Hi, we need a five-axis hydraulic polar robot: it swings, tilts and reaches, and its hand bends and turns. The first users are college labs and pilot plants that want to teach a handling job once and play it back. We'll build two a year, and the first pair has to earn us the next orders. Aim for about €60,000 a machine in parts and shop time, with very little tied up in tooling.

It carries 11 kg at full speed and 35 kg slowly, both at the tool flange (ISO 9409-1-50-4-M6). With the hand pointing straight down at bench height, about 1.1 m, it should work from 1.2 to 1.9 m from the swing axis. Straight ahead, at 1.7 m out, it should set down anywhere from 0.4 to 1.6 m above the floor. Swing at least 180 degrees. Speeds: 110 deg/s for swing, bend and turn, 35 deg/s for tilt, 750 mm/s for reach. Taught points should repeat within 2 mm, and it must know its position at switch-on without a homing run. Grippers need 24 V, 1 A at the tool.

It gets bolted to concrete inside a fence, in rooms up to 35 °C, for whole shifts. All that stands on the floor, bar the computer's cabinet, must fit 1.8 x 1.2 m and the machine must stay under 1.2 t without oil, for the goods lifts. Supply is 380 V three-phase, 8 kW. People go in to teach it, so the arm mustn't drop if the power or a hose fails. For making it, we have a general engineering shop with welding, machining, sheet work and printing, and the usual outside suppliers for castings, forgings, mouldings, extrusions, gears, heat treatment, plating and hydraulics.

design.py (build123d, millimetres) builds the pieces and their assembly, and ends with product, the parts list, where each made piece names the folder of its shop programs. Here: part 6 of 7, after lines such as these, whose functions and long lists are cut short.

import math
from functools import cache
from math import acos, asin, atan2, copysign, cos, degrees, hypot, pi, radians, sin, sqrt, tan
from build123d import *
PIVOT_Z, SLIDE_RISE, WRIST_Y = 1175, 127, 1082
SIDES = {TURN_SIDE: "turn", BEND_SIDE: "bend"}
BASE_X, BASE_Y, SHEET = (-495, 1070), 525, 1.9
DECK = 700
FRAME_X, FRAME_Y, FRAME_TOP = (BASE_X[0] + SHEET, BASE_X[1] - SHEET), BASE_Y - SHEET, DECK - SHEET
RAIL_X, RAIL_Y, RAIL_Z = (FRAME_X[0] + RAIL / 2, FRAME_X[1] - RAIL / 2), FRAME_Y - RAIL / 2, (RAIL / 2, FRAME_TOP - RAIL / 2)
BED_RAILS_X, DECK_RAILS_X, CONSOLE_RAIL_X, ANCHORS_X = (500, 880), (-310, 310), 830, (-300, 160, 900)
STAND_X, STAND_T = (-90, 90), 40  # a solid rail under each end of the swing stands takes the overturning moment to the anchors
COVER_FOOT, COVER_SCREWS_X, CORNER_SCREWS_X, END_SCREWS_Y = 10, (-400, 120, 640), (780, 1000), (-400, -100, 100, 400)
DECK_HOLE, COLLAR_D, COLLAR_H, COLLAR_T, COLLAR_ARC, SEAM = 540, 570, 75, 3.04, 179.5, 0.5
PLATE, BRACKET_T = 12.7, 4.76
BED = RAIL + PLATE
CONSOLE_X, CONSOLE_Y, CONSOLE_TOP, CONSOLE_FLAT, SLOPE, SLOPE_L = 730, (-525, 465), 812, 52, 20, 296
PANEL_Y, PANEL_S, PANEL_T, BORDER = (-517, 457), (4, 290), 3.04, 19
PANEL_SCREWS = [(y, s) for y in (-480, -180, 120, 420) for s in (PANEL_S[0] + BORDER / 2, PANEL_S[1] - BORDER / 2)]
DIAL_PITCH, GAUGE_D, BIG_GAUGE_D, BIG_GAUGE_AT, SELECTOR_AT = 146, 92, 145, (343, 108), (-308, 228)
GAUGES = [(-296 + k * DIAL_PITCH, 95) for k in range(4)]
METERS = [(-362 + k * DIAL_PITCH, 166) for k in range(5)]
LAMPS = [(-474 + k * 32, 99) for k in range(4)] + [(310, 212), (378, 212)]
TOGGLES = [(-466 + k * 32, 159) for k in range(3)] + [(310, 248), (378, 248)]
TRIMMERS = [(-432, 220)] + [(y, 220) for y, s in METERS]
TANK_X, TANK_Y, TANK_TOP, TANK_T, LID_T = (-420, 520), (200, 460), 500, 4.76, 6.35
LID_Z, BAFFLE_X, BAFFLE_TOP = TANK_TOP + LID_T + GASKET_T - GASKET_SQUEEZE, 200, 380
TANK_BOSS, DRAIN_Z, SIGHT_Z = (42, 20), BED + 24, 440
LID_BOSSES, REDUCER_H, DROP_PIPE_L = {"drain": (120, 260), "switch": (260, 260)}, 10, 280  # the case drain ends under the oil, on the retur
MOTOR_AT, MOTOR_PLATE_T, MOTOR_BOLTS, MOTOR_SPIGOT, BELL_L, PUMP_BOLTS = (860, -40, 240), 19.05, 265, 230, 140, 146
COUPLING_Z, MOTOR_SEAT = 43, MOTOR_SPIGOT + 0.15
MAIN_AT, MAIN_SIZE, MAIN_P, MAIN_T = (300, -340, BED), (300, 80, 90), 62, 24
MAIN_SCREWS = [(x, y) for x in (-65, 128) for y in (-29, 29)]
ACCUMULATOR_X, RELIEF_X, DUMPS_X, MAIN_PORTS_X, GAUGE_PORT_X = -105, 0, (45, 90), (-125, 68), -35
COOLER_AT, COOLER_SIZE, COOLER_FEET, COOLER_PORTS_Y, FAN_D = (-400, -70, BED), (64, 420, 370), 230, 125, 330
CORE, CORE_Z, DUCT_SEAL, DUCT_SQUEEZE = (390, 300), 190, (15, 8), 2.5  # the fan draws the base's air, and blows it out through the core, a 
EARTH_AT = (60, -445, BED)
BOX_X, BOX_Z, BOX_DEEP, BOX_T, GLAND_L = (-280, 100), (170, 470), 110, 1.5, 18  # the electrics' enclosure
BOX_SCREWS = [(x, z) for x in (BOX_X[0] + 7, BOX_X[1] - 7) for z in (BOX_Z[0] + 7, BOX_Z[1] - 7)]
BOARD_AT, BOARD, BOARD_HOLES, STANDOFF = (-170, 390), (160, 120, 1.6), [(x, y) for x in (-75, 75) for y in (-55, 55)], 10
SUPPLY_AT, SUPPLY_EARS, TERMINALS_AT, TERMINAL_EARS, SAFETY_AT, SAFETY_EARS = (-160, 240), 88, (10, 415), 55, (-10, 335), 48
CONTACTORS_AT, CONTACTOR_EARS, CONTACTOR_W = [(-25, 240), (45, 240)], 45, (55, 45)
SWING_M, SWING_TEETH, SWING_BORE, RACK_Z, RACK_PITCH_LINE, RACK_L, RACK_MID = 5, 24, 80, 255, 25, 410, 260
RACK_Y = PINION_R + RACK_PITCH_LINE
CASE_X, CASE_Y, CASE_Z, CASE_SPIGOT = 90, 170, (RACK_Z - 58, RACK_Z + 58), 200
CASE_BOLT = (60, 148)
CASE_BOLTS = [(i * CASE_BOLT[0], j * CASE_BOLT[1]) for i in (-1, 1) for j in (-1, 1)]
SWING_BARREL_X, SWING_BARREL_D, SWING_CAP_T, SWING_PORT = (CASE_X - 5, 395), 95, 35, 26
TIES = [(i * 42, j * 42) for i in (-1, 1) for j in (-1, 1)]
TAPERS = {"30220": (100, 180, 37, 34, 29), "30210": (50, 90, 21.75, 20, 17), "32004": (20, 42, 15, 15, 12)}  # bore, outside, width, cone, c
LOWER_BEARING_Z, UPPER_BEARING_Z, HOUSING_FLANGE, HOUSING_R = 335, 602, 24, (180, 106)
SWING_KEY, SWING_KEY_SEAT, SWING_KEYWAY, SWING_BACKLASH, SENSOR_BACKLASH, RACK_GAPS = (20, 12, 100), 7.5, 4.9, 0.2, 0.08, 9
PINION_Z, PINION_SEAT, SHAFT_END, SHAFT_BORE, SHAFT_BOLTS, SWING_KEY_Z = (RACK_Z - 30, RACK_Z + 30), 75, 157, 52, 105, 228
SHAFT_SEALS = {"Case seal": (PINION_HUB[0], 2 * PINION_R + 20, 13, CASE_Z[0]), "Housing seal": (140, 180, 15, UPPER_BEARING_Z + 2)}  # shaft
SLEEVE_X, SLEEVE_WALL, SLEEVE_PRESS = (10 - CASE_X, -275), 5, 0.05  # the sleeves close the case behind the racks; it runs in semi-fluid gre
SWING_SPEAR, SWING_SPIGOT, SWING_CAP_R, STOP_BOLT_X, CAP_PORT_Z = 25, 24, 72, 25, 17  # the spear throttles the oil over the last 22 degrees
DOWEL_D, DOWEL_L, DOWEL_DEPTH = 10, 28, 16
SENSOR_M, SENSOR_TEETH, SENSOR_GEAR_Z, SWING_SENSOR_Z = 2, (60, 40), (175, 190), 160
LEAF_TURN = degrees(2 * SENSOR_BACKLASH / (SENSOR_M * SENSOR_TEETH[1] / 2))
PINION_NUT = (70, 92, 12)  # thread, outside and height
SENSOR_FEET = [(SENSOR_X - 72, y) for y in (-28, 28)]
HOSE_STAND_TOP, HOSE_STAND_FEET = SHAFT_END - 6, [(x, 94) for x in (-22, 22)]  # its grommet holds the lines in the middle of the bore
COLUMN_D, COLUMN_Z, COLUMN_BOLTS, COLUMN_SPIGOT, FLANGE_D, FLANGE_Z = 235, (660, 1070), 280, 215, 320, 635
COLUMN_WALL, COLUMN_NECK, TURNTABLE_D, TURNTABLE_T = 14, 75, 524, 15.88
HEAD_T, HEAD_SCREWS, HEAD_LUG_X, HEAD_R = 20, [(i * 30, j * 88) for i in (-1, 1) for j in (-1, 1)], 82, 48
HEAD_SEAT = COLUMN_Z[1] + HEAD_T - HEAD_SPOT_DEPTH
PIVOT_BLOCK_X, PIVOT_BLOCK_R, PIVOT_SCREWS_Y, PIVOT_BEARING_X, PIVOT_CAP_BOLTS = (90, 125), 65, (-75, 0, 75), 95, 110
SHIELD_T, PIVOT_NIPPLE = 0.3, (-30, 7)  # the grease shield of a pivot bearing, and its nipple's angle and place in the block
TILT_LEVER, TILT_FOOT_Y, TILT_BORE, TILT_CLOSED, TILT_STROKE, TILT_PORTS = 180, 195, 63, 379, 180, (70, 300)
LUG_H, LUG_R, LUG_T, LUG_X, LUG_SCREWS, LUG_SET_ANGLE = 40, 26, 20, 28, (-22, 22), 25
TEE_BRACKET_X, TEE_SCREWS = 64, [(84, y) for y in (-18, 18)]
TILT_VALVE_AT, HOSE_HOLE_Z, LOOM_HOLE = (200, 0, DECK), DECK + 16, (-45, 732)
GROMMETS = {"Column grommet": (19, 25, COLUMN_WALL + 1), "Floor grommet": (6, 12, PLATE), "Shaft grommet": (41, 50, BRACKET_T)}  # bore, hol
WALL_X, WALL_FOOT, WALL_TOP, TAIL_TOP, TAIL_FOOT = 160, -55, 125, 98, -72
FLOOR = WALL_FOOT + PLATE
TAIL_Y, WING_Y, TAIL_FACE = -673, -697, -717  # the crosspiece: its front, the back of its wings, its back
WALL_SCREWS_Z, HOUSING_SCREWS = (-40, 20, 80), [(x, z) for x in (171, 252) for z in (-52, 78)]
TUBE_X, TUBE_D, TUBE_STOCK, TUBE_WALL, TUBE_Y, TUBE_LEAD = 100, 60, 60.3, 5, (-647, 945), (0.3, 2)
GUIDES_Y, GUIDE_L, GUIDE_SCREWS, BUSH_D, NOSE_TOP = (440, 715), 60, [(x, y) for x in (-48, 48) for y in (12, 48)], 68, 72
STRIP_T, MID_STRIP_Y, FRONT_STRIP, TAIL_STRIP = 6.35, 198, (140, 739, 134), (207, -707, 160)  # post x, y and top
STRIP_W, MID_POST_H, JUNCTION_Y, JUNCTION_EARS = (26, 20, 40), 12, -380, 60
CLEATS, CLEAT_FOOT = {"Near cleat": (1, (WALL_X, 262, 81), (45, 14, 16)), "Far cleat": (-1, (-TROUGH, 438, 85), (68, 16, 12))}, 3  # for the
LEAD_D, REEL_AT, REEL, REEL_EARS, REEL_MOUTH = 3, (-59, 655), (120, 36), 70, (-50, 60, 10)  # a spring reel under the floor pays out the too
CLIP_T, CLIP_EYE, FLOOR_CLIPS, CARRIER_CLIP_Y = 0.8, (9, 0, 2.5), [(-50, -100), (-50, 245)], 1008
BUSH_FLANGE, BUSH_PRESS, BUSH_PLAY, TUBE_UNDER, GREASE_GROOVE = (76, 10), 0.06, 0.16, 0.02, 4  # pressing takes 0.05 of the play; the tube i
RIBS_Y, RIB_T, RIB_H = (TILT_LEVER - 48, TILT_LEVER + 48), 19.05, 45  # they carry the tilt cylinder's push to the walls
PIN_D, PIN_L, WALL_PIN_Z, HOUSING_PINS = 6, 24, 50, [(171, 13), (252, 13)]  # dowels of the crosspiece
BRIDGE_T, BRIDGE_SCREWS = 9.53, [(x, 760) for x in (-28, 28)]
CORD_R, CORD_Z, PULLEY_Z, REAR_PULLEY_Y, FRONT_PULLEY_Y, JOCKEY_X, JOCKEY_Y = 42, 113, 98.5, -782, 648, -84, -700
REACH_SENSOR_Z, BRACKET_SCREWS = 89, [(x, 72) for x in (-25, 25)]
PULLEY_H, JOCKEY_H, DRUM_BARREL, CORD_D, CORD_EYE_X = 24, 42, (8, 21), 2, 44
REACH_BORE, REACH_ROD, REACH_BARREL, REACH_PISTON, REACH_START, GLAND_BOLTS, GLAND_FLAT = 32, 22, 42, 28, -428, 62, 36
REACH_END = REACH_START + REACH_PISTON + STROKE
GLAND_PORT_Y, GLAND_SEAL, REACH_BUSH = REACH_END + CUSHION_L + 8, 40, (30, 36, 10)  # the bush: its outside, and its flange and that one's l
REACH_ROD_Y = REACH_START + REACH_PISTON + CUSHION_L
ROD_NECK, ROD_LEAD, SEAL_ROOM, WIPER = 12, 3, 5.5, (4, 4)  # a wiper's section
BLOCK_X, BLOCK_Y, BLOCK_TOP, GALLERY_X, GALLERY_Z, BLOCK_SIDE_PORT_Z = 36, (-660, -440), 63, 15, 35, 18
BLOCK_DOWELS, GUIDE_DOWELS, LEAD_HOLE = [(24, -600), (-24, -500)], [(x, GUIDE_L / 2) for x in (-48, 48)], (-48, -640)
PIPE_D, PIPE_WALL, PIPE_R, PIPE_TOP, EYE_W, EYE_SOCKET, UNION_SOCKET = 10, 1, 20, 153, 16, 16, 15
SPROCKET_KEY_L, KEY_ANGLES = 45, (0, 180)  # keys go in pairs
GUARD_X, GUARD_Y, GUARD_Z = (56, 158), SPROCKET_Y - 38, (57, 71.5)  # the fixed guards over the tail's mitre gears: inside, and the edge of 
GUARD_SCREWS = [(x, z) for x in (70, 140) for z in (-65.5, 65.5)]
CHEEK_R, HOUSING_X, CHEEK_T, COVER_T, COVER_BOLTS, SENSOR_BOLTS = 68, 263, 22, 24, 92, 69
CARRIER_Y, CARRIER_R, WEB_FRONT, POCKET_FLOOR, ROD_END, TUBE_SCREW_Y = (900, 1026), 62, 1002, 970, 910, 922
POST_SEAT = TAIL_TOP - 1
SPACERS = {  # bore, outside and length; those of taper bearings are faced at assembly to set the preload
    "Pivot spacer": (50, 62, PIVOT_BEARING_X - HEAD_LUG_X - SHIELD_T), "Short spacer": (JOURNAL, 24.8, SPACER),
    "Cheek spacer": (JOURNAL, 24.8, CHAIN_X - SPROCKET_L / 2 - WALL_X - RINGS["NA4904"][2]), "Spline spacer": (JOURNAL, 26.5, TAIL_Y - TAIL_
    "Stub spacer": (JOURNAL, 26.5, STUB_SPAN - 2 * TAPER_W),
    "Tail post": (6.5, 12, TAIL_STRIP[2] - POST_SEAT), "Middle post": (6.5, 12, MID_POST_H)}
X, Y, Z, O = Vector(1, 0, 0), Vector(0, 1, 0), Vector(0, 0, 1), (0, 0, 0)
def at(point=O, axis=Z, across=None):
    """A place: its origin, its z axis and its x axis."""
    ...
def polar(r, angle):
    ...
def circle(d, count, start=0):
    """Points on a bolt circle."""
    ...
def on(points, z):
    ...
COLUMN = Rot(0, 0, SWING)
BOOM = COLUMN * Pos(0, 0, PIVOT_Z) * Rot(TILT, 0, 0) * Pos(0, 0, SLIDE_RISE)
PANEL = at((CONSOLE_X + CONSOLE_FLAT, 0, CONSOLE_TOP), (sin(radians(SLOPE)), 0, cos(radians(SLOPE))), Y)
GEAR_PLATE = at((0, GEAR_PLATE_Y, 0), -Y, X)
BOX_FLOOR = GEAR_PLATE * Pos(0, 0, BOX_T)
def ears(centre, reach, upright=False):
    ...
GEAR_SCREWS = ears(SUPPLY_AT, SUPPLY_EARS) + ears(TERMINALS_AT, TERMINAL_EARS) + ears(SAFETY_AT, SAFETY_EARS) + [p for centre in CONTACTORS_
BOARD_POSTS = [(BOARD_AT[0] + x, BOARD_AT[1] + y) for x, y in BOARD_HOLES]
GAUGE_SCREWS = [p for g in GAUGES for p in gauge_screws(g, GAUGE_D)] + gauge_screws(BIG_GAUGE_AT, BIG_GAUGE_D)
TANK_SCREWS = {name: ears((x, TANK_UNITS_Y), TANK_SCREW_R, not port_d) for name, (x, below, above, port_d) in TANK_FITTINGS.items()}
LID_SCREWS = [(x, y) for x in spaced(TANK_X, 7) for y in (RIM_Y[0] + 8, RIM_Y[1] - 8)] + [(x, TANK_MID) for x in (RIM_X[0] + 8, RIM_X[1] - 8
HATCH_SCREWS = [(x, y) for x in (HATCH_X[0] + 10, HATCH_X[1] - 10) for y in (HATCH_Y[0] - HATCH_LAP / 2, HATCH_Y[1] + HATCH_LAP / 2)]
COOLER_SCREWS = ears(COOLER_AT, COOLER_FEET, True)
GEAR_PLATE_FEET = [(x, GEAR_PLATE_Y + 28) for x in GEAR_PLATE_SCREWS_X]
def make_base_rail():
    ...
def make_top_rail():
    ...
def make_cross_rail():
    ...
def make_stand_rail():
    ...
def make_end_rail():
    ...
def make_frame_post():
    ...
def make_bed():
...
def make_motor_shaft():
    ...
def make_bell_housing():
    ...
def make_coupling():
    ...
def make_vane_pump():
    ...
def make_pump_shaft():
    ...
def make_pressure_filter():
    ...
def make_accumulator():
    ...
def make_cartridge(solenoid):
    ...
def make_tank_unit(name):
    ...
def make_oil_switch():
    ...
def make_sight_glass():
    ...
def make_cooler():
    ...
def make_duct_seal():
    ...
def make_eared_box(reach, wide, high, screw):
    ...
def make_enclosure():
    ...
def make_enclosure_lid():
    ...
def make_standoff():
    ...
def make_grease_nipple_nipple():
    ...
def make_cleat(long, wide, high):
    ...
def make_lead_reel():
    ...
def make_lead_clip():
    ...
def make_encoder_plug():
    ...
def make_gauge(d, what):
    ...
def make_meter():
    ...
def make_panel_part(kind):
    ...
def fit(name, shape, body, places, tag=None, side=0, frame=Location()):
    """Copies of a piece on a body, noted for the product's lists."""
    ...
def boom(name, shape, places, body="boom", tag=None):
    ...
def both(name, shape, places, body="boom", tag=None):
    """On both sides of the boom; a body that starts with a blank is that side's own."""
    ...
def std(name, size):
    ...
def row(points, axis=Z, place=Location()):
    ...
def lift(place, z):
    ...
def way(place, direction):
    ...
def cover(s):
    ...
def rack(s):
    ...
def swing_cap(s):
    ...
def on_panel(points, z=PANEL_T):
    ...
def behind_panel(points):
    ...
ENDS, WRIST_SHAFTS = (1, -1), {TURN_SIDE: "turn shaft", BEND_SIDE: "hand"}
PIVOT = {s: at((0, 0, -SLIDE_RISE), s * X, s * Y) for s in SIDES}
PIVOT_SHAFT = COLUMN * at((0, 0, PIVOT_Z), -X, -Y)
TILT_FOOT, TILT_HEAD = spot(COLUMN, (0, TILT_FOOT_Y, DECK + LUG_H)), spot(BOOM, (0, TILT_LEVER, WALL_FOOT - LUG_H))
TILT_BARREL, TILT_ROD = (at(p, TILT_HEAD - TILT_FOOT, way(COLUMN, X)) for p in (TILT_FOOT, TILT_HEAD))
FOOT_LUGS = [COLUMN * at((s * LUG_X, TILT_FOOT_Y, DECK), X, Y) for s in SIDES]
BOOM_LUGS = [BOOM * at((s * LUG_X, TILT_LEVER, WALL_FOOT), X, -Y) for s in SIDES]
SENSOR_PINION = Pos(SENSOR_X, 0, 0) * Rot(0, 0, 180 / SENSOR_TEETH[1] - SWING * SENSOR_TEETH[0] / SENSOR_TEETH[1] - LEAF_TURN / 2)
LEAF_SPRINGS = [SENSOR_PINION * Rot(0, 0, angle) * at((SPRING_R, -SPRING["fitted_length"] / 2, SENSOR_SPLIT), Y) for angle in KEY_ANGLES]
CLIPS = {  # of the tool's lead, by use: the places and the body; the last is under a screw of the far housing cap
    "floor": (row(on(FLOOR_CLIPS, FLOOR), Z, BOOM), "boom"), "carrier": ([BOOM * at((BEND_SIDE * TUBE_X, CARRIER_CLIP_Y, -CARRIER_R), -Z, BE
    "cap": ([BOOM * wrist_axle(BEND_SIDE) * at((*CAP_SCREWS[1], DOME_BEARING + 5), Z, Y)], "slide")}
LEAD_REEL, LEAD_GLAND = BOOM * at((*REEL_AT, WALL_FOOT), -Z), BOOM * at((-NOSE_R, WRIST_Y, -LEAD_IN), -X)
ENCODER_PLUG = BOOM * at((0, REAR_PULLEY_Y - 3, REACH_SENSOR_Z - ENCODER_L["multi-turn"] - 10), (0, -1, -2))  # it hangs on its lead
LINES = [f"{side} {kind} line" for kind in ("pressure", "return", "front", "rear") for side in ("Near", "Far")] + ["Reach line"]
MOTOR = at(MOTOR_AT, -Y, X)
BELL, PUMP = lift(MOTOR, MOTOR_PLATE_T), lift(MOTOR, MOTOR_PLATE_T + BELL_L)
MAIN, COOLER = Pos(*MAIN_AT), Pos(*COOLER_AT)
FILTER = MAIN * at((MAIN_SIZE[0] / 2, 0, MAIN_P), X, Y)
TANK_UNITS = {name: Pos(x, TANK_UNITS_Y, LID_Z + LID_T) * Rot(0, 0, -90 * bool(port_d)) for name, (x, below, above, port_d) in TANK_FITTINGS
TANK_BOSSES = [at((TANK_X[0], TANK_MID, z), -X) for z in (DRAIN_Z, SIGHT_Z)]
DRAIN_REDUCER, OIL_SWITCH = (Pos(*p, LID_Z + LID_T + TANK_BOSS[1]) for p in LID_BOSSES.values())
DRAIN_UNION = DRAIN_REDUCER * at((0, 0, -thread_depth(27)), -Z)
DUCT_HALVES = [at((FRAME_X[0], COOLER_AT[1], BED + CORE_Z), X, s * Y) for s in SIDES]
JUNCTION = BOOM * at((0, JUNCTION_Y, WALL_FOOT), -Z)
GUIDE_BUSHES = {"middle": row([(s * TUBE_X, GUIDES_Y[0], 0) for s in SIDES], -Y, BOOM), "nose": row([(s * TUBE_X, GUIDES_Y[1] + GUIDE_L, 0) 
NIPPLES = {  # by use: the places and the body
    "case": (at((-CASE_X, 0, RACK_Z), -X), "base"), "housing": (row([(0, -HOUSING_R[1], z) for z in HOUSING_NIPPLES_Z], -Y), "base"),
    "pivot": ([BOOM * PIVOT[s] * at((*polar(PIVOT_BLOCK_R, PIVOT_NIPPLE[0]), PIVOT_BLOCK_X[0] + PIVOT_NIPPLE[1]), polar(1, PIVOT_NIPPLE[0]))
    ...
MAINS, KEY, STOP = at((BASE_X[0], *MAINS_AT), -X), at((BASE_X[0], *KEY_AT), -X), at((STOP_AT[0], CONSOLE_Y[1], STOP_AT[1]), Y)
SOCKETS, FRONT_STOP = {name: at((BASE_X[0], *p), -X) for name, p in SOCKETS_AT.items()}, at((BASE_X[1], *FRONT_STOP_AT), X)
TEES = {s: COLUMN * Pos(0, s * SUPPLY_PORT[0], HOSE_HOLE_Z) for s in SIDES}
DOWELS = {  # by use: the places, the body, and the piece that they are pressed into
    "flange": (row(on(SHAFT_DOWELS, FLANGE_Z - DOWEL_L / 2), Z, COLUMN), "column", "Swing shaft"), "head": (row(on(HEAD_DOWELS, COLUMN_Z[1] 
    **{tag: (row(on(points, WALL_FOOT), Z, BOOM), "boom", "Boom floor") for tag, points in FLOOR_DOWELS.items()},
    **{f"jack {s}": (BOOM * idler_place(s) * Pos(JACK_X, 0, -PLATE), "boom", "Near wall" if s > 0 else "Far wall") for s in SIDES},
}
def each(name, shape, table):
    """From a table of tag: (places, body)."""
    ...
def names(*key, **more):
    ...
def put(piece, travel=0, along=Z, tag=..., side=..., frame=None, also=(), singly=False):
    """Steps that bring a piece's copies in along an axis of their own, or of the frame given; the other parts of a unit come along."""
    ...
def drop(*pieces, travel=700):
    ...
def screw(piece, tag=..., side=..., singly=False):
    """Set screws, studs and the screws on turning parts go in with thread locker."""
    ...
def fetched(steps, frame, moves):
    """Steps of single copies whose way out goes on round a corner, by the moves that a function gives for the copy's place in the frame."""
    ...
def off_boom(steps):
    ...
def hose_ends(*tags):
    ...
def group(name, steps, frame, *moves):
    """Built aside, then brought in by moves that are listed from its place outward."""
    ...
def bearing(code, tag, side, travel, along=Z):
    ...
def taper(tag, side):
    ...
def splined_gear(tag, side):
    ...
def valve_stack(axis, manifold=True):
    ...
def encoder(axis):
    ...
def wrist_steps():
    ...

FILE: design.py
def side_steps(s):
    axis = SIDES[s].capitalize()
    shaft = put("Sprocket shaft", side=s) + bearing("6204", "cheek", s, 160, -Z) + put("Short spacer", 140, -Z, "outer", s) + put("Sprocket key", 12, X, side=s)
    housing = put("Near tail housing" if s > 0 else "Far tail housing") + put("Tail sprocket", 120, -Y, side=s, frame=BOOM) + group(f"sprocket shaft {s}", shaft, BOOM, X * s * 150)
    housing += put("Cheek spacer", 70, -Z, side=s) + bearing("NA4904", "cheek", s, 60, -Z) + put("Short spacer", 45, -Z, "gear", s) + splined_gear("sprocket", s)
    steps = group(f"tail housing {s}", housing, BOOM, Y * -100) + put("Sensor cover", 30, side=s) + screw("Sensor cover screw", side=s) + encoder(SIDES[s]) + screw("Encoder set screw", SIDES[s])
    piston = put(f"{axis} piston") + put("Wrist piston seal", 40, side=s) + put(f"{axis} stud", 90) + put("Piston face seal", 25, side=s) + put(f"{axis} rod", 30)
    ram = put(f"{axis} barrel") + put("Wrist barrel seal", 20, side=s) + group(f"piston {s}", piston, BOOM, Y * 500)
    ram += put("Timing washer", 260, -Z, side=s) + put("Wrist cap", 330, -Z, side=s) + put("Wrist rod seal", 330, -Z, side=s)
    ram += put("Gland bush", 330, side=s) + put("Wrist wiper", 330, side=s) + screw("Gland bush screw", side=s)
    for end, bolt, lock in zip(ENDS, names("Chain anchor", side=s), names("Anchor nut", side=s)):
        ram += group(f"anchor {s} {end}", [{"put": [bolt]}, {"put": [lock], "from": way(BOOM, Y * -end), "travel": 30}], BOOM, Y * end * 30)
    ram += put("Cylinder foot", 30, -Z, side=s) + screw("Cap screw", side=s)
    bolt = group(f"jack bolt {s}", put("Jack bolt", side=s) + put("Jack nut", 70, -Z, side=s), BOOM, Y * -60)
    steps += put("Dowel", 30, Z, f"jack {s}") + group(f"jack {s}", put("Jack block", side=s) + bolt, BOOM, X * s * 100) + screw("Jack screw", side=s)
    steps += put("Idler fork", 100, side=s) + screw("Fork screw", side=s) + group(f"cylinder {s}", ram, BOOM, X * s * 100) + screw("Foot bolt", side=s)
    steps += group(f"idler {s}", put("Idler sprocket", side=s) + put("Idler bush", 40, side=s), BOOM, Y * 80) + put("Idler pin", 70, side=s)
    return steps + [{"put": ["Near chain-1" if s > 0 else "Far chain-1"], "in_place": "wound"}] + valve_stack(SIDES[s])


def line_steps(line):
    bolts, bleed = put("Banjo bolt", 27, Z, line, singly=True) + put("Bleed bolt", 27, Z, line), put("Bleed valve", 6, Z, line)
    if "rear" in line:
        bolts, bleed = fetched(bolts, BOOM, lambda p: [X * copysign(200, p.X)]), off_boom(bleed)
    return group(line.lower(), put(line) + put("Banjo eye", 20, -X, line), BOOM, Z * 150) + bolts + bleed


def boom_steps():
    def seal_of(name, travel, along):
        return [{"put": [name], "from": way(BOOM, along), "travel": travel}]

    def guide(tag):
        return put(f"{tag.capitalize()} guide") + put("Guide bush", 70, Z, tag) + put("Guide wiper", 10, Z, tag) + put("Grease nipple", 20, Z, tag)
    steps = put("Boom floor") + put("Near wall", 50, X) + put("Far wall", 50, -X) + put("Boom rib", 50, -Y) + put("Pivot block", 50, -Z, frame=BOOM) + put("Tilt lug", 50, Y, "boom") + screw("Pivot screw")
    steps += put("Floor grommet", 20) + put("Dowel", 30, Z, "block") + put("Dowel", 30, Z, "middle") + put("Guide shim", 30) + put("Near cleat", 20) + put("Far cleat", 20) + screw("Cleat screw", "wall") + put("Grease nipple", 20, Z, "pivot")
    steps += put("Lead clip", 20, Z, "floor") + screw("Cleat screw", "floor")
    steps += group("boom manifold", put("Boom manifold") + put("Screw plug", 20), BOOM, Z * 200) + screw("Floor screw", "block")
    steps += group("reach cap", put("Reach cap") + put("Reach cap seal", 15, -Z) + seal_of("Reach barrel seal-1", 20, Y), BOOM, Y * 40, Z * 200)
    steps += group("middle guide", guide("middle"), BOOM, Z * 20, Y * -100, Z * 200) + screw("Floor screw", "middle") + put("Reach barrel", 1200)
    ram = put("Reach piston") + put("Reach piston seal", 40) + put("Reach stud", 30) + put("Reach rod", 30)
    gland = put("Reach gland") + seal_of("Reach barrel seal-2", 20, -Y) + put("Reach rod seal", 60, -Z) + put("Reach bush", 30) + put("Reach wiper", 10)
    steps += group("ram", ram, BOOM, Y * 1200) + group("gland", gland, BOOM, Y * 290)
    steps += group("nose guide", guide("nose"), BOOM, Y * 210) + put("Dowel", 35, -Z, "nose") + screw("Floor screw", "nose") + screw("Gland screw") + line_steps("Reach line")
    steps += put("Sliding tube", 1450) + put("Tail bush", 40, -Z) + screw("Bush set screw") + put("Grease nipple", 20, Z, "spline nut") + wrist_steps()
    tail = put("Crosspiece")
    for s in SIDES:
        tail += taper("spline far", s) + put("Ball spline shaft", 80, side=s) + put("Spline spacer", 60, -Z, side=s) + taper("spline near", s)
        tail += put("Bearing keeper", 40, side=s) + screw("Keeper screw", side=s) + splined_gear("spline", s)
    tail += put("Pulley bracket", 50, -Y) + screw("Bracket screw") + put("Wall pin", 20) + put("Housing pin", 20)
    steps += group("tail", tail, BOOM, Y * -1150) + screw("Wall screw") + [step for s in SIDES for step in side_steps(s)] + off_boom(screw("Housing screw", singly=True))
    steps += group("gear guards", put("Gear guard", along=Y) + put("Guard end", 10, -X), BOOM, Y * -100) + screw("Guard screw")
    steps += encoder("reach") + put("Sensor pulley", 40) + screw("Encoder set screw", "reach") + put("Drum nut", 15) + put("Pulley bridge", 60) + screw("Bridge screw")
    steps += put("Front pulley", 40) + put("Jockey pulley", 40) + put("Pulley bush", 50) + put("Pulley pin", 65)
    steps += put("Cord post", 20) + screw("Cord set screw") + put("Cord terminal", 45, -Z) + put("Preload spring", 35, Z, "cord") + put("Terminal nut", 15, singly=True)
    steps += valve_stack("reach", False) + [step for line in LINES[:4] for step in put("Union", 30, Z, line)]
    steps += [step for line in LINES[:-1] for step in line_steps(line)]
    for where in ("Tail", "Middle", "Front"):
        steps += put(f"{where} post", 60) + put(f"{where} strip", 40)
    return steps + screw("Strip screw") + screw("Middle strip screw") + put("Junction box", 40) + put("Lead reel", 40) + screw("Junction screw") + put("Encoder plug", 60) + hose_ends("boom 0", "boom 1")


def hanging_steps():
    steps = put("Pivot shaft", 300) + screw("Pivot set screw") + put("Pivot spacer", 90) + put("Grease shield", 80) + put("Pivot bearing cone", 80, -Z, also=["Pivot bearing cup"])
    steps += put("Pivot cap", 30) + screw("Pivot cap screw") + put("Pivot sensor cap", 50) + screw("Sensor cap screw") + encoder("tilt") + put("Encoder set screw", 70, Z, "tilt")
    steps += put("Tilt pin", 90, Z, "boom") + screw("Pin set screw", "boom")
    return steps + [step for tag in ("tilt valve", "tilt cylinder") for step in put("Banjo hose end", 25, Z, tag) + put("Banjo bolt", 30, Z, tag) + put("Burst valve", 30, Z, tag)]

def cover_steps():
    world, steps = Pos(), []
    for s, near in ((1, "Far"), (-1, "Near")):
        half = [{"put": [names("Collar half")[s < 0]], "from": [0, 0, 1], "travel": 30}]
        steps += group(f"deck cover {s}", put(f"{near} deck cover") + half + put("Clinch nut", 5, Z, "hatch") * (s > 0), world, Z * 3, Y * s * 560)
        steps += group(f"corner cover {s}", put(f"{near} corner cover") + (put("Stop button", 60, Z, "front") + put("Bush nut", 50, Z, "front")) * (s < 0), world, X * 400)
    end = put("End panel") + put("Duct half", 30, singly=True) + put("Mains gland", 30) + put("Gland nut", 20) + [step for piece in SOCKETS for step in put(piece, 30)] + put("Socket nut", 20)
    end += put("Key switch", 60) + put("Bush nut", 50, Z, "key")
    nuts = fetched(put("Clinch nut", 5, Z, "hood", singly=True), PANEL, lambda p: [Y * (-SLOPE_L / 2 - p.Y), Z * 100])
    hood = put("Console deck") + group("hood", put("Console hood") + nuts, world, Z * 150) + drop("Near console cheek", "Far console cheek", travel=150) + put("Stop button", 60, Z, "stop") + put("Bush nut", 50, Z, "stop")
    panel = put("Instrument panel") + [step for piece in ("Gauge", "Big gauge") for step in put(f"{piece} case", 60, also=[f"{piece} dial", f"{piece} pointer"])] + screw("Gauge screw")
    panel += [step for piece in ("Valve current meter", "Meter nut", "Yellow lamp", "Green lamp", "Red lamp", "Start switch", "Toggle switch", "Trimmer", "Panel nut", "Gauge selector") for step in put(piece, 40)]
    steps += screw("Cover screw", "side") + group("end panel", end, world, X * -60) + screw("Cover screw", "end") + group("console", hood, world, Z * 100) + screw("Cover screw", "console")
    steps += put("Deck hatch", 20) + screw("Hatch screw")
    return steps + group("panel", panel + put("Bush nut", 30, Z, "selector"), PANEL, Z * 80) + put("Panel bezel", 60) + screw("Panel screw")


if __name__ == "__main__":
    assembly = Compound(children=[
        # Base
        *fit("Base rail", make_base_rail(), "base", [Pos(0, s * RAIL_Y, RAIL_Z[0]) * Rot(90 - 90 * s, 0, 0) for s in SIDES]),  # Base rail
        *fit("Top rail", make_top_rail(), "base", [Pos(0, s * RAIL_Y, RAIL_Z[1]) for s in SIDES]),  # Top rail
        *fit("Cross rail", make_cross_rail(), "base", [at((x, 0, RAIL_Z[0]), Z, Y) for x in BED_RAILS_X], "low"),  # Cross rail
        *fit("Stand rail", make_stand_rail(), "base", [at((x, 0, RAIL_Z[0]), Z, Y) for x in STAND_X]),  # Stand rail
        *fit("Cross rail", make_cross_rail(), "base", [at((x, 0, RAIL_Z[1]), Z, Y) for x in (*DECK_RAILS_X, CONSOLE_X, RAIL_X[1])], "high"),  # Cross rail
        *fit("End rail", make_end_rail(), "base", [at((x, 0, RAIL_Z[0]), Z, across) for x, across in zip(RAIL_X, (Y, -Y))], "low"),  # End rail
        *fit("End rail", make_end_rail(), "base", [at((RAIL_X[0], 0, RAIL_Z[1]), Z, Y), at((CONSOLE_RAIL_X, 0, RAIL_Z[1]), X, Y)], "high"),  # End rail
        *fit("Frame post", make_frame_post(), "base", [at((x, s * RAIL_Y, 0), Y, Z) for s in SIDES for x in (*RAIL_X, CONSOLE_X)]),  # Frame post
        *fit("Bed", make_bed(), "base", Pos()),  # Bed
        *fit("Swing stand", make_swing_stand(), "base", [Pos(0, s * CASE_BOLT[1], 0) for s in SIDES]),  # Swing stand
        *fit("Motor plate", make_motor_plate(), "base", MOTOR),  # Motor plate
        *fit("Tank side", make_tank_side(), "base", [at((0, y, 0), -Y, X) for y in (TANK_Y[0] + TANK_T, TANK_Y[1])]),  # Tank side
        *fit("Tank end", make_tank_end(False), "base", at((TANK_X[1] - TANK_T, 0, 0), X, Y)),  # Tank end
        *fit("Tank drain end", make_tank_end(True), "base", at((TANK_X[0], 0, 0), X, Y)),  # Tank drain end
        *fit("Tank baffle", make_tank_baffle(), "base", at((BAFFLE_X, 0, 0), X, Y)),  # Tank baffle
        *fit("Tank boss", make_tank_boss(), "base", TANK_BOSSES, "end"),  # Tank boss
        *fit("Tank boss", make_tank_boss(), "base", row(on(LID_BOSSES.values(), LID_Z + LID_T)), "lid"),  # Tank boss
        *fit("Main plug", make_screw_plug(27), "base", lift(TANK_BOSSES[0], TANK_BOSS[1]), "tank"),  # Main plug
        *fit("Sight glass", make_sight_glass(), "base", lift(TANK_BOSSES[1], TANK_BOSS[1])),  # Sight glass
        *fit("Tank rim", make_tank_rim(False), "base", Pos(0, 0, TANK_TOP)),  # Tank rim
        *fit("Lid gasket", make_tank_rim(True), "base", Pos(0, 0, TANK_TOP + LID_T)),  # Lid gasket
        *fit("Tank lid", make_tank_lid(), "base", Pos(0, 0, LID_Z)),  # Tank lid
        *fit(*std("Tank screw", "ISO4762 M6x16"), "base", row(on(LID_SCREWS, LID_Z + LID_T)), "lid"),  # Tank screw
        *fit("Far deck cover", make_deck_cover(1), "base", Pos()),  # Far deck cover
        *fit("Near deck cover", make_deck_cover(-1), "base", Pos()),  # Near deck cover
        *fit("Deck hatch", make_deck_hatch(), "base", Pos(0, 0, DECK)),  # Deck hatch
        *fit(*std("Clinch nut", "CLINCH M4"), "base", row(on(HATCH_SCREWS, FRAME_TOP), -Z), "hatch"),  # Clinch nut
        *fit(*std("Hatch screw", "ISO7380 M4x8"), "base", row(on(HATCH_SCREWS, DECK + SHEET))),  # Hatch screw
        *fit("Collar half", make_collar_half(), "base", [Pos(0, 0, DECK) * Rot(0, 0, a + 0.25) for a in (0, 180)]),  # Collar half
        *fit("Far corner cover", make_corner_cover(1), "base", Pos()),  # Far corner cover
        *fit("Near corner cover", make_corner_cover(-1), "base", Pos()),  # Near corner cover
        *fit("End panel", make_end_panel(), "base", at((BASE_X[0], 0, 0), X, Y)),  # End panel
        *fit("Duct half", make_duct_half(), "base", DUCT_HALVES),  # Duct half
        *fit(*std("Cover screw", "ISO7380 M5x8"), "base", [at((x, s * BASE_Y, RAIL_Z[0]), s * Y) for s in SIDES for x in COVER_SCREWS_X + CORNER_SCREWS_X], "side"),  # Cover screw
        *fit(*std("Cover screw", "ISO7380 M5x8"), "base", row([(BASE_X[1], y, RAIL_Z[0]) for y in END_SCREWS_Y], X), "side"),  # Cover screw
        *fit(*std("Cover screw", "ISO7380 M5x8"), "base", row([(BASE_X[0], y, z) for y in END_SCREWS_Y for z in RAIL_Z], -X), "end"),  # Cover screw
        *fit(*std("Cover screw", "ISO7380 M5x8"), "base", row([(CONSOLE_RAIL_X, y, DECK) for y in END_SCREWS_Y]), "console"),  # Cover screw
        # Console
        *fit("Console deck", make_console_deck(), "base", Pos()),  # Console deck
        *fit("Console hood", make_console_hood(), "base", Pos()),  # Console hood
        *fit(*std("Clinch nut", "CLINCH M4"), "base", [p * Rot(180, 0, 0) for p in on_panel(PANEL_SCREWS, -SHEET)], "hood"),  # Clinch nut
        *fit("Near console cheek", make_console_cheek(False), "base", at((0, CONSOLE_Y[0] + SHEET, 0), -Y, X)),  # Near console cheek
        *fit("Far console cheek", make_console_cheek(True), "base", at((0, CONSOLE_Y[1], 0), -Y, X)),  # Far console cheek
        *fit("Instrument panel", make_instrument_panel(), "base", PANEL),  # Instrument panel
        *fit("Panel bezel", make_panel_bezel(), "base", lift(PANEL, PANEL_T)),  # Panel bezel
        *fit(*std("Panel screw", "ISO7380 M4x10"), "base", on_panel(PANEL_SCREWS, PANEL_T + SHEET)),  # Panel screw
        *fit("Gauge case", make_gauge(GAUGE_D, "case"), "base", on_panel(GAUGES)),  # Gauge case
        *fit("Gauge dial", make_gauge(GAUGE_D, "dial"), "base", on_panel(GAUGES)),  # Gauge dial
        *fit("Gauge pointer", make_gauge(GAUGE_D, "pointer"), "base", on_panel(GAUGES)),  # Gauge pointer
        *fit("Big gauge case", make_gauge(BIG_GAUGE_D, "case"), "base", on_panel([BIG_GAUGE_AT])),  # Big gauge case
        *fit("Big gauge dial", make_gauge(BIG_GAUGE_D, "dial"), "base", on_panel([BIG_GAUGE_AT])),  # Big gauge dial
        *fit("Big gauge pointer", make_gauge(BIG_GAUGE_D, "pointer"), "base", on_panel([BIG_GAUGE_AT])),  # Big gauge pointer
        *fit(*std("Gauge screw", "ISO7380 M3x6"), "base", row(on(GAUGE_SCREWS, PANEL_T + 2), Z, PANEL)),  # Gauge screw
        *fit("Valve current meter", make_meter(), "base", on_panel(METERS)),  # Valve current meter
        *fit("Meter nut", make_panel_nut(40, 46, 5), "base", behind_panel(METERS)),  # Meter nut
        *fit("Yellow lamp", make_panel_part("lamp"), "base", on_panel(LAMPS[:2])),  # Yellow lamp
        *fit("Green lamp", make_panel_part("lamp"), "base", on_panel(LAMPS[2::2])),  # Green lamp
        *fit("Red lamp", make_panel_part("lamp"), "base", on_panel(LAMPS[3::2])),  # Red lamp
        *fit("Start switch", make_panel_part("toggle"), "base", on_panel(TOGGLES[:1])),  # Start switch
        *fit("Toggle switch", make_panel_part("toggle"), "base", on_panel(TOGGLES[1:])),  # Toggle switch
        *fit("Trimmer", make_panel_part("trimmer"), "base", on_panel(TRIMMERS)),  # Trimmer
        *fit("Panel nut", make_panel_nut(12, 15, 2.5), "base", behind_panel(LAMPS + TOGGLES + TRIMMERS)),  # Panel nut
        *fit("Gauge selector", make_panel_part("selector"), "base", on_panel([SELECTOR_AT])),  # Gauge selector
        *fit("Stop button", make_panel_part("stop"), "base", STOP, "stop"),  # Stop button
        *fit("Stop button", make_panel_part("stop"), "base", FRONT_STOP, "front"),  # Stop button
        *fit("Bush nut", make_panel_nut(22, 26, 2.5), "base", lift(FRONT_STOP, -SHEET) * Rot(180, 0, 0), "front"),  # Bush nut
        *fit("Bush nut", make_panel_nut(22, 26, 2.5), "base", behind_panel([SELECTOR_AT]), "selector"),  # Bush nut
        *fit("Bush nut", make_panel_nut(22, 26, 2.5), "base", lift(STOP, -SHEET) * Rot(180, 0, 0), "stop"),  # Bush nut
        # Power unit and electrics
        *fit("Pump motor", make_pump_motor(), "base", MOTOR),  # Pump motor
        *fit("Bell housing", make_bell_housing(), "base", BELL),  # Bell housing
        *fit("Motor shaft", make_motor_shaft(), "pump shaft", MOTOR),  # Motor shaft
        *fit("Pump shaft", make_pump_shaft(), "pump shaft", PUMP),  # Pump shaft
        *fit("Coupling", make_coupling(), "pump shaft", lift(MOTOR, COUPLING_Z)),  # Coupling
        *fit(*std("Coupling set screw", "ISO4026 M8x20"), "pump shaft", MOTOR * at((-39, 0, COUPLING_Z + 18), -X), "motor"),  # Coupling set screw
        *fit(*std("Coupling set screw", "ISO4026 M8x20"), "pump shaft", MOTOR * at((0, 31, COUPLING_Z + 80), Y), "pump"),  # Coupling set screw
        *fit("Vane pump", make_vane_pump(), "base", PUMP),  # Vane pump
        *fit(*std("Pump set screw", "ISO4762 M12x30"), "base", row(on(circle(MOTOR_BOLTS, 4, 45), -14), -Z, MOTOR), "motor"),  # Pump set screw
        *fit(*std("Pump set screw", "ISO4762 M12x30"), "base", row(on(circle(MOTOR_BOLTS, 4), 14), Z, BELL), "bell"),  # Pump set screw
        *fit(*std("Pump set screw", "ISO4762 M12x30"), "base", row(on(circle(PUMP_BOLTS, 2), 14), Z, PUMP), "pump"),  # Pump set screw
        *fit("Return filter", make_tank_unit("Return filter"), "base", TANK_UNITS["Return filter"]),  # Return filter
        *fit("Breather", make_tank_unit("Breather"), "base", TANK_UNITS["Breather"]),  # Breather
        *fit("Strainer", make_tank_unit("Strainer"), "base", TANK_UNITS["Strainer"]),  # Strainer
        *fit("Drain reducer", make_reducer(), "base", DRAIN_REDUCER),  # Drain reducer
        *fit("Drop pipe", make_straight_line(DROP_PIPE_L), "base", lift(DRAIN_UNION, UNION_SOCKET)),  # Drop pipe
        *fit("Oil switch", make_oil_switch(), "base", OIL_SWITCH),  # Oil switch
        *fit(*std("Tank screw", "ISO4762 M6x16"), "base", row(on(sum(TANK_SCREWS.values(), []), LID_Z + LID_T + 8)), "unit"),  # Tank screw
        *fit("Main manifold", make_main_manifold(), "base", MAIN),  # Main manifold
        *fit(*std("Main manifold screw", "ISO4762 M10x100"), "base", row(on(MAIN_SCREWS, MAIN_SIZE[2]), Z, MAIN)),  # Main manifold screw
        *fit("Pressure filter", make_pressure_filter(), "base", FILTER),  # Pressure filter
        *fit("Accumulator", make_accumulator(), "base", MAIN * Pos(ACCUMULATOR_X, 0, MAIN_SIZE[2])),  # Accumulator
        *fit("Relief valve", make_cartridge(False), "base", MAIN * Pos(RELIEF_X, 0, MAIN_SIZE[2])),  # Relief valve
        *fit("Dump valve", make_cartridge(True), "base", [MAIN * Pos(x, 0, MAIN_SIZE[2]) for x in DUMPS_X]),  # Dump valve
        *fit("Main plug", make_screw_plug(27), "base", [MAIN * at((s * MAIN_SIZE[0] / 2, 0, z), s * X) for s, z in ((1, MAIN_T), (-1, MAIN_P))], "manifold"),  # Main plug
        *fit("Cooler", make_cooler(), "base", COOLER),  # Cooler
        *fit("Duct seal", make_duct_seal(), "base", COOLER * at((-COOLER_SIZE[0] / 2, 0, CORE_Z), -X, Y)),  # Duct seal
        *fit(*std("Cooler screw", "ISO4762 M8x16"), "base", row(on(COOLER_SCREWS, BED + 5))),  # Cooler screw
        *fit("Gear plate", make_gear_plate(), "base", Pos()),  # Gear plate
        *fit(*std("Earth screw", "ISO4762 M6x12"), "base", at(EARTH_AT)),  # Earth screw
        *fit(*std("Foot screw", "ISO4762 M6x12"), "base", row(on(GEAR_PLATE_FEET + SENSOR_FEET, BED + BRACKET_T)), "plates"),  # Foot screw
        *fit(*std("Foot screw", "ISO4762 M6x12"), "base", row(on(HOSE_STAND_FEET, BED + BRACKET_T)), "hose stand"),  # Foot screw
        *fit("Standoff", make_standoff(), "base", row(BOARD_POSTS, Z, BOX_FLOOR)),  # Standoff
        *fit("Amplifier board", make_amplifier_board(), "base", BOX_FLOOR * Pos(*BOARD_AT, STANDOFF)),  # Amplifier board
        *fit(*std("Board screw", "ISO7380 M3x6"), "base", row(on(BOARD_POSTS, STANDOFF + BOARD[2]), Z, BOX_FLOOR)),  # Board screw
        *fit("Power supply", make_eared_box(SUPPLY_EARS, 97, 38, 4), "base", BOX_FLOOR * Pos(*SUPPLY_AT)),  # Power supply
        *fit("Contactor", make_eared_box(CONTACTOR_EARS, CONTACTOR_W[0], 90, 4), "base", BOX_FLOOR * Pos(*CONTACTORS_AT[0]) * Rot(0, 0, 90)),  # Contactor
        *fit("Second contactor", make_eared_box(CONTACTOR_EARS, CONTACTOR_W[1], 90, 4), "base", BOX_FLOOR * Pos(*CONTACTORS_AT[1]) * Rot(0, 0, 90)),  # Second contactor
        *fit("Safety relay", make_eared_box(SAFETY_EARS, 45, 95, 4), "base", BOX_FLOOR * Pos(*SAFETY_AT)),  # Safety relay
        *fit("Terminal strip", make_eared_box(TERMINAL_EARS, 40, 45, 4), "base", BOX_FLOOR * Pos(*TERMINALS_AT)),  # Terminal strip
        *fit(*std("Gear screw", "ISO4762 M4x10"), "base", row(on(GEAR_SCREWS, 3), Z, BOX_FLOOR)),  # Gear screw
        *fit("Enclosure", make_enclosure(), "base", GEAR_PLATE),  # Enclosure
        *fit("Enclosure lid", make_enclosure_lid(), "base", lift(GEAR_PLATE, BOX_DEEP)),  # Enclosure lid
        *fit(*std("Enclosure screw", "ISO7380 M4x10"), "base", row(on(BOX_SCREWS, BOX_DEEP + BOX_T), Z, GEAR_PLATE)),  # Enclosure screw
        *fit("Mains gland", make_panel_part("gland"), "base", MAINS),  # Mains gland
        *fit("Gland nut", make_panel_nut(25, 30, 3.5), "base", lift(MAINS, -SHEET) * Rot(180, 0, 0)),  # Gland nut
        *fit("Computer socket", make_panel_part("socket"), "base", SOCKETS["Computer socket"]),  # Computer socket
        *fit("Gate socket", make_panel_part("socket"), "base", SOCKETS["Gate socket"]),  # Gate socket
        *fit("Pendant socket", make_panel_part("socket"), "base", SOCKETS["Pendant socket"]),  # Pendant socket
        *fit("Key switch", make_panel_part("key"), "base", KEY),  # Key switch
        *fit("Bush nut", make_panel_nut(22, 26, 2.5), "base", lift(KEY, -SHEET) * Rot(180, 0, 0), "key"),  # Bush nut
        *fit("Socket nut", make_panel_nut(32, 36, 4), "base", [lift(p, -SHEET) * Rot(180, 0, 0) for p in SOCKETS.values()]),  # Socket nut
        # Swing
        *fit("Rack case", make_rack_case(), "base", Pos()),  # Rack case
        *fit("Bearing housing", make_bearing_housing(), "base", Pos()),  # Bearing housing
        *fit("Case seal", make_shaft_seal(*SHAFT_SEALS["Case seal"]), "base", Pos()),  # Case seal
        *fit("Housing seal", make_shaft_seal(*SHAFT_SEALS["Housing seal"]), "base", Pos()),  # Housing seal
        *fit("Rack sleeve", make_rack_sleeve(), "base", row([(SLEEVE_X[0], s * RACK_Y, RACK_Z) for s in SIDES], -X)),  # Rack sleeve
        *fit("Sleeve end", make_sleeve_end(), "base", [at((SLEEVE_X[1], s * RACK_Y, RACK_Z), -X, -Y) for s in SIDES]),  # Sleeve end
        *fit(*std("Case bolt", "ISO4762 M16x160"), "base", row(on(CASE_BOLTS, CASE_Z[1] + HOUSING_FLANGE))),  # Case bolt
        *fit("Swing bearing cup", make_taper_ring("30220", False), "base", [at((0, 0, UPPER_BEARING_Z - 37)), at((0, 0, LOWER_BEARING_Z + 37), -Z)]),  # Swing bearing cup
        *fit("Swing bearing cone", make_taper_ring("30220", True), "column", [at((0, 0, UPPER_BEARING_Z - 37)), at((0, 0, LOWER_BEARING_Z + 37), -Z)]),  # Swing bearing cone
        *fit("Swing shaft", make_swing_shaft(), "column", COLUMN),  # Swing shaft
        *fit("Shaft liner", make_shaft_liner(), "column", COLUMN),  # Shaft liner
        *fit("Hose stand", make_hose_stand(), "base", Pos()),  # Hose stand
        *fit("Shaft grommet", make_grommet(*GROMMETS["Shaft grommet"]), "base", Pos(0, 0, HOSE_STAND_TOP - BRACKET_T)),  # Shaft grommet
        *fit("Bearing nut", make_shaft_nut(100, 130, 18), "column", at((0, 0, LOWER_BEARING_Z), -Z)),  # Bearing nut
        *fit("Swing key", make_key(*SWING_KEY), "column", [COLUMN * Rot(0, 0, angle) * Pos(PINION_SEAT / 2 - SWING_KEY_SEAT, 0, SWING_KEY_Z) for angle in KEY_ANGLES]),  # Swing key
        *fit("Swing pinion", make_swing_pinion(), "column", COLUMN),  # Swing pinion
        *fit("Sensor wheel", make_sensor_wheel(), "column", COLUMN),  # Sensor wheel
        *fit("Pinion nut", make_shaft_nut(*PINION_NUT), "column", at((0, 0, SENSOR_GEAR_Z[0]), -Z)),  # Pinion nut
        *each("Swing rack", make_swing_rack(), {s: (rack(s), f"rack {s}") for s in SIDES}),  # Swing rack
        *each("Swing piston seal", make_o_ring(72, 5), {s: (lift(rack(s), -15), f"rack {s}") for s in SIDES}),  # Swing piston seal
        *fit("Swing barrel", make_swing_barrel(), "base", row([(SWING_BARREL_X[0], s * RACK_Y, RACK_Z) for s in SIDES], X)),  # Swing barrel
        *fit("Swing cap", make_swing_cap(), "base", [swing_cap(s) for s in SIDES]),  # Swing cap
        *fit("Swing cap seal", make_o_ring(72, 5), "base", [lift(swing_cap(s), -7) for s in SIDES]),  # Swing cap seal
        *fit(*std("Tie rod", "ROD M12x370"), "base", row([(CASE_X - 16 + 370, s * RACK_Y + u, RACK_Z + v) for s in SIDES for u, v in TIES], X)),  # Tie rod
        *fit(*std("Tie nut", "ISO4032 M12"), "base", [swing_cap(s) * Pos(u, v, SWING_CAP_T) for s in SIDES for u, v in TIES]),  # Tie nut
        *fit(*std("Stop bolt", "ISO4017 M16x70"), "base", [swing_cap(s) * Pos(STOP_BOLT_X, 0, 45) for s in SIDES]),  # Stop bolt
        *fit("Stop nut", make_panel_nut(16, 24, 9), "base", [swing_cap(s) * Pos(STOP_BOLT_X, 0, SWING_CAP_T) for s in SIDES]),  # Stop nut
        *fit("Sensor stand", make_sensor_stand(), "base", Pos()),  # Sensor stand
        *fit("Sensor pinion", make_sensor_pinion(), "swing sensor", SENSOR_PINION),  # Sensor pinion
        *fit("Pinion leaf", make_pinion_leaf(), "swing sensor", SENSOR_PINION * Rot(0, 0, LEAF_TURN)),  # Pinion leaf
        *fit("Preload spring", make_spring(), "swing sensor", LEAF_SPRINGS, "leaf"),  # Preload spring
        *fit("Leaf circlip", make_circlip(), "swing sensor", lift(SENSOR_PINION, SENSOR_GEAR_Z[1] + 0.1)),  # Leaf circlip
        *fit("Swing flange", make_swing_flange(), "column", COLUMN),  # Swing flange
        *fit(*std("Flange bolt", "ISO4762 M12x50"), "column", row(on(circle(SHAFT_BOLTS, 8), COLUMN_Z[0] + 6), Z, COLUMN)),  # Flange bolt
        *fit("Tee bracket", make_tee_bracket(), "column", COLUMN),  # Tee bracket
        *fit(*std("Tee bracket screw", "ISO4762 M6x12"), "column", row(on(TEE_SCREWS, COLUMN_Z[0] + 6 + PANEL_T), Z, COLUMN)),  # Tee bracket screw
        *fit("Tee nut", make_panel_nut(16, 22, 6), "column", [p * at((TEE_BRACKET_X + PANEL_T, 0, 0), X, Z) for p in TEES.values()]),  # Tee nut
        # Column and tilt
        *fit("Column", make_column(), "column", COLUMN),  # Column
        *fit("Column grommet", make_grommet(*GROMMETS["Column grommet"]), "column", COLUMN * at((*polar(COLUMN_D / 2, LOOM_HOLE[0]), LOOM_HOLE[1]), polar(-1, LOOM_HOLE[0]))),  # Column grommet
        *fit("Turntable", make_turntable(), "column", COLUMN),  # Turntable
        *fit(*std("Column bolt", "ISO4762 M16x60"), "column", row(on(circle(COLUMN_BOLTS, 8, 22.5), DECK), Z, COLUMN)),  # Column bolt
        *fit("Column head", make_column_head(), "column", COLUMN),  # Column head
        *fit(*std("Head bolt", "ISO4762 M12x35"), "column", row(on(HEAD_SCREWS, HEAD_SEAT), Z, COLUMN)),  # Head bolt
        *each(*std("Dowel", f"ISO2338 {DOWEL_D}x{DOWEL_L}"), {tag: use[:2] for tag, use in DOWELS.items()}),  # Dowel
        *fit("Pivot shaft", make_pivot_shaft(), "column", PIVOT_SHAFT),  # Pivot shaft
        *fit(*std("Pivot set screw", "ISO4026 M10x20"), "column", row([(s * 65, 0, PIVOT_Z + 45) for s in SIDES], Z, COLUMN)),  # Pivot set screw
        *both("Pivot spacer", make_spacer(*SPACERS["Pivot spacer"]), lambda s: lift(PIVOT[s], HEAD_LUG_X), "column"),  # Pivot spacer
        *both("Grease shield", make_ring(TAPERS["30210"][0], TAPERS["30210"][1] - 0.4, SHIELD_T), lambda s: lift(PIVOT[s], PIVOT_BEARING_X - SHIELD_T), "column"),  # Grease shield
        *both("Pivot bearing cone", make_taper_ring("30210", True), lambda s: lift(PIVOT[s], PIVOT_BEARING_X + 21.75) * Rot(180, 0, 0), "column"),  # Pivot bearing cone
        *both("Pivot bearing cup", make_taper_ring("30210", False), lambda s: lift(PIVOT[s], PIVOT_BEARING_X + 21.75) * Rot(180, 0, 0)),  # Pivot bearing cup
        *both("Pivot block", make_pivot_block(), lambda s: lift(PIVOT[s], PIVOT_BLOCK_X[0])),  # Pivot block
        *boom("Pivot cap", make_pivot_cap(False), lift(PIVOT[1], PIVOT_BLOCK_X[1])),  # Pivot cap
        *boom("Pivot sensor cap", make_pivot_cap(True), lift(PIVOT[-1], PIVOT_BLOCK_X[1])),  # Pivot sensor cap
        *boom(*std("Pivot cap screw", "ISO10642 M6x16"), row(on(circle(PIVOT_CAP_BOLTS, 4, 45), PIVOT_BLOCK_X[1] + 6), Z, PIVOT[1])),  # Pivot cap screw
        *boom(*std("Sensor cap screw", "ISO10642 M6x35"), row(on(circle(PIVOT_CAP_BOLTS, 4, 45), PIVOT_BLOCK_X[1] + COVER_T), Z, PIVOT[-1])),  # Sensor cap screw
        *each("Tilt lug", make_tilt_lug(), {"foot": (FOOT_LUGS, "column"), "boom": (BOOM_LUGS, "boom")}),  # Tilt lug
        *fit(*std("Lug screw", "ISO4762 M10x30"), "column", row([(s * LUG_X, TILT_FOOT_Y + y, DECK - TURNTABLE_T) for s in SIDES for y in LUG_SCREWS], -Z, COLUMN)),  # Lug screw

        *each("Tilt pin", make_tilt_pin(), {"foot": (at(TILT_FOOT, way(COLUMN, -X)), "column"), "boom": (at(TILT_HEAD, way(COLUMN, -X)), "boom")}),  # Tilt pin
        *each(*std("Pin set screw", "ISO4026 M6x10"), {"foot": ([lift(p * LUG_SET, 24.98) for p in FOOT_LUGS], "column"), "boom": ([lift(p * LUG_SET, 24.98) for p in BOOM_LUGS], "boom")}),  # Pin set screw
        *fit("Tilt cylinder barrel", make_tilt_barrel(), "tilt barrel", TILT_BARREL),  # Tilt cylinder barrel
        *fit("Tilt cylinder rod", make_tilt_rod(), "tilt rod", TILT_ROD),  # Tilt cylinder rod
        # Boom
        *boom("Near wall", make_boom_wall(1), Pos(WALL_MID, 0, 0)),  # Near wall
        *boom("Far wall", make_boom_wall(-1), Pos(-WALL_MID, 0, 0)),  # Far wall
        *boom("Boom floor", make_boom_floor(), Pos()),  # Boom floor
        *boom("Boom rib", make_boom_rib(), [at((0, y, WALL_FOOT), -Y, X) for y in RIBS_Y]),  # Boom rib
        *boom("Near cleat", make_cleat(*CLEATS["Near cleat"][2]), at(CLEATS["Near cleat"][1], X, Y)),  # Near cleat
        *boom("Far cleat", make_cleat(*CLEATS["Far cleat"][2]), at(CLEATS["Far cleat"][1], X, Y)),  # Far cleat
        *boom(*std("Cleat screw", "ISO7380 M4x10"), [lift(at(p, X), CLEAT_FOOT) for name in CLEATS for p in cleat_screws(name)], tag="wall"),  # Cleat screw
        *each("Lead clip", make_lead_clip(), CLIPS),  # Lead clip
        *each(*std("Cleat screw", "ISO7380 M4x10"), {use: ([lift(p, CLIP_T) for p in places], body) for use, (places, body) in CLIPS.items() if use != "cap"}),  # Cleat screw
        *boom("Floor grommet", make_grommet(*GROMMETS["Floor grommet"]), Pos(*LEAD_HOLE, WALL_FOOT)),  # Floor grommet
        *boom(*std("Pivot screw", "ISO10642 M10x25"), row(on(PIVOT_SCREWS + TILT_LUG_SCREWS, FLOOR))),  # Pivot screw
        *each(*std("Floor screw", "ISO4762 M8x30"), {tag: (row(on(points, WALL_FOOT), -Z, BOOM), "boom") for tag, points in FLOOR_SCREWS.items()}),  # Floor screw
        *boom("Middle guide", make_guide(False), Pos(0, GUIDES_Y[0], 0)),  # Middle guide
        *boom("Nose guide", make_guide(True), Pos(0, GUIDES_Y[1], 0)),  # Nose guide
        *boom("Guide shim", make_guide_shim(), [Pos(0, y, 0) for y in GUIDES_Y]),  # Guide shim
        *each("Guide bush", make_guide_bush(), {tag: (places, "boom") for tag, places in GUIDE_BUSHES.items()}),  # Guide bush
        *each("Guide wiper", make_wiper(TUBE_D), {tag: ([lift(p, BUSH_FLANGE[1]) for p in places], "boom") for tag, places in GUIDE_BUSHES.items()}),  # Guide wiper
        *each("Grease nipple", make_grease_nipple_nipple(), NIPPLES),  # Grease nipple
        *boom("Crosspiece", make_crosspiece(), Pos()),  # Crosspiece
        *boom(*std("Wall pin", f"ISO2338 {PIN_D}x{PIN_L}"), row([(s * WALL_MID, TAIL_Y - PIN_L / 2, WALL_PIN_Z) for s in SIDES], Y)),  # Wall pin
        *boom(*std("Housing pin", f"ISO2338 {PIN_D}x{PIN_L}"), row([(s * x, WING_Y + PIN_L / 2, z) for s in SIDES for x, z in HOUSING_PINS], -Y)),  # Housing pin
        *boom(*std("Wall screw", "ISO4762 M6x60"), row([(s * WALL_MID, TAIL_FACE, z) for s in SIDES for z in WALL_SCREWS_Z], -Y)),  # Wall screw
        *both("Bearing keeper", make_bearing_keeper(), lambda s: at((s * TUBE_X, TAIL_FACE, 0), -Y, X)),  # Bearing keeper
        *both(*std("Keeper screw", "ISO7380 M5x12"), lambda s: row([(s * TUBE_X, TAIL_FACE - COLLAR_T, z) for z in KEEPER_SCREWS], -Y)),  # Keeper screw
        *boom("Gear guard", make_gear_guard(), [Pos(), Rot(0, 180, 0)]),  # Gear guard
        *boom("Guard end", make_guard_end(), [p * Pos(GUARD_X[0] - SHEET, 0, 0) for p in (Pos(), Rot(0, 180, 0))]),  # Guard end
        *boom(*std("Guard screw", "ISO7380 M4x10"), row([(s * x, TAIL_FACE - SHEET, z) for s in SIDES for x, z in GUARD_SCREWS], -Y)),  # Guard screw
        *boom("Near tail housing", make_tail_housing(1), Pos()),  # Near tail housing
        *boom("Far tail housing", make_tail_housing(-1), Pos()),  # Far tail housing
        *boom(*std("Housing screw", "ISO4762 M8x40"), row([(s * x, TAIL_Y, z) for s in SIDES for x, z in HOUSING_SCREWS], Y)),  # Housing screw
        *both("Sensor cover", make_sensor_cover(), cover),  # Sensor cover
        *both(*std("Sensor cover screw", "ISO4762 M6x20"), lambda s: row(on(circle(COVER_BOLTS, 4, 45), 12), Z, cover(s))),  # Sensor cover screw
        *boom("Tail strip", make_strip(TAIL_STRIP[0], STRIP_W[0], STRIP_T), Pos(0, *TAIL_STRIP[1:])),  # Tail strip
        *both("Tail post", make_spacer(*SPACERS["Tail post"]), lambda s: Pos(s * TAIL_STRIP[0], TAIL_STRIP[1], POST_SEAT)),  # Tail post
        *boom("Middle strip", make_strip(WALL_MID, STRIP_W[1], STRIP_T), Pos(0, MID_STRIP_Y, WALL_TOP + MID_POST_H)),  # Middle strip
        *both("Middle post", make_spacer(*SPACERS["Middle post"]), lambda s: Pos(s * WALL_MID, MID_STRIP_Y, WALL_TOP)),  # Middle post
        *boom("Front strip", make_strip(FRONT_STRIP[0], STRIP_W[2], STRIP_T), Pos(0, *FRONT_STRIP[1:])),  # Front strip
        *both("Front post", make_front_post(), lambda s: Pos(s * FRONT_STRIP[0], FRONT_STRIP[1], NOSE_TOP)),  # Front post
        *boom(*std("Strip screw", "ISO4762 M6x80"), row([(s * x, y, z + STRIP_T) for s in SIDES for x, y, z in (TAIL_STRIP, FRONT_STRIP)])),  # Strip screw
        *boom(*std("Middle strip screw", "ISO7380 M6x30"), row([(s * WALL_MID, MID_STRIP_Y, WALL_TOP + MID_POST_H + STRIP_T) for s in SIDES])),  # Middle strip screw
        *boom("Pulley bridge", make_pulley_bridge(), Pos()),  # Pulley bridge
        *boom(*std("Bridge screw", "ISO4762 M8x25"), row(on(BRIDGE_SCREWS, TAIL_TOP))),  # Bridge screw
        *boom("Pulley bracket", make_pulley_bracket(), Pos()),  # Pulley bracket
        *boom(*std("Bracket screw", "ISO4762 M8x55"), row([(x, TAIL_Y, z) for x, z in BRACKET_SCREWS], Y)),  # Bracket screw
        *boom("Sensor pulley", make_cord_drum(), Pos(0, REAR_PULLEY_Y, PULLEY_Z), "reach sensor"),  # Sensor pulley
        *boom("Drum nut", make_panel_nut(8, 13, 12), Pos(0, REAR_PULLEY_Y, PULLEY_Z + PULLEY_H), "reach sensor"),  # Drum nut
        *boom("Front pulley", make_cord_pulley(False), Pos(0, FRONT_PULLEY_Y, PULLEY_Z), "front pulley"),  # Front pulley
        *boom("Jockey pulley", make_cord_pulley(True), Pos(JOCKEY_X, JOCKEY_Y, PULLEY_Z), "jockey"),  # Jockey pulley
        *each("Pulley bush", make_ring(10, 16, 24.8), {body: (BOOM * Pos(*p, TAIL_TOP + 0.1), body) for body, p in (("front pulley", (0, FRONT_PULLEY_Y)), ("jockey", (JOCKEY_X, JOCKEY_Y)))}),  # Pulley bush
        *boom("Pulley pin", make_shoulder_screw(10, 25, 8, 13), row(on([(0, FRONT_PULLEY_Y), (JOCKEY_X, JOCKEY_Y)], TAIL_TOP + 25))),  # Pulley pin
        *fit("Junction box", make_eared_box(JUNCTION_EARS, 70, 36, 5), "boom", JUNCTION),  # Junction box
        *fit(*std("Junction screw", "ISO4762 M5x12"), "boom", row(on(ears(O, JUNCTION_EARS), 3), Z, JUNCTION) + row(on(ears(O, REEL_EARS), 3), Z, LEAD_REEL)),  # Junction screw
        *fit("Lead reel", make_lead_reel(), "boom", LEAD_REEL),  # Lead reel
        *fit("Encoder plug", make_encoder_plug(), "boom", ENCODER_PLUG),  # Encoder plug
        # Reach
        *boom("Boom manifold", make_boom_manifold(), Pos()),  # Boom manifold
        *boom("Screw plug", make_screw_plug(12), [at((x, y, GALLERY_Z), out) for x in (-GALLERY_X, GALLERY_X) for y, out in zip(BLOCK_Y, (-Y, Y))] + [at((0, BLOCK_Y[0], 0), -Y)]),  # Screw plug
        *boom("Reach cap", make_reach_cap(), at((0, REACH_START, 0), Y)),  # Reach cap
        *boom("Reach cap seal", make_o_ring(16, 2.5), at((0, BLOCK_Y[1] - 6, 0), Y)),  # Reach cap seal
        *boom("Reach barrel", make_reach_barrel(), at((0, REACH_START, 0), Y)),  # Reach barrel
        *boom("Reach barrel seal", make_o_ring(42, 3), [at((0, REACH_START + 12, 0), Y), at((0, REACH_END - 12, 0), -Y)]),  # Reach barrel seal
        *boom("Reach gland", make_reach_gland(), at((0, REACH_END, 0), Y, -X)),  # Reach gland
        *boom("Reach rod seal", make_rod_seal(REACH_ROD), at((0, REACH_END + GLAND_SEAL + SEAL_ROOM - 0.1, 0), -Y)),  # Reach rod seal
        *boom("Reach bush", make_reach_bush(), at((0, GUIDES_Y[1], 0), Y)),  # Reach bush
        *boom("Reach wiper", make_wiper(REACH_ROD), at((0, GUIDES_Y[1] + REACH_BUSH[2], 0), Y)),  # Reach wiper
        *boom(*std("Gland screw", "ISO4762 M6x75"), row([(x, GUIDES_Y[1] + GUIDE_L, z) for x, z in circle(GLAND_BOLTS, 4, 45)], Y)),  # Gland screw
        *boom("Reach piston", make_reach_piston(), at((0, REACH_START, 0), Y), "slide"),  # Reach piston
        *boom("Reach piston seal", make_o_ring(27, 3), at((0, REACH_START + REACH_PISTON / 2, 0), Y), "slide"),  # Reach piston seal
        *boom(*std("Reach stud", "ROD M12x45"), at((0, REACH_ROD_Y + 22, 0), Y), "slide"),  # Reach stud
        *boom("Reach rod", make_piston_rod(REACH_ROD, ROD_END - REACH_ROD_Y), at((0, REACH_ROD_Y, 0), Y), "slide"),  # Reach rod
        *boom(*std("Rod screw", "ISO4762 M12x45"), at((0, ROD_END + 25, 0), Y), "slide"),  # Rod screw
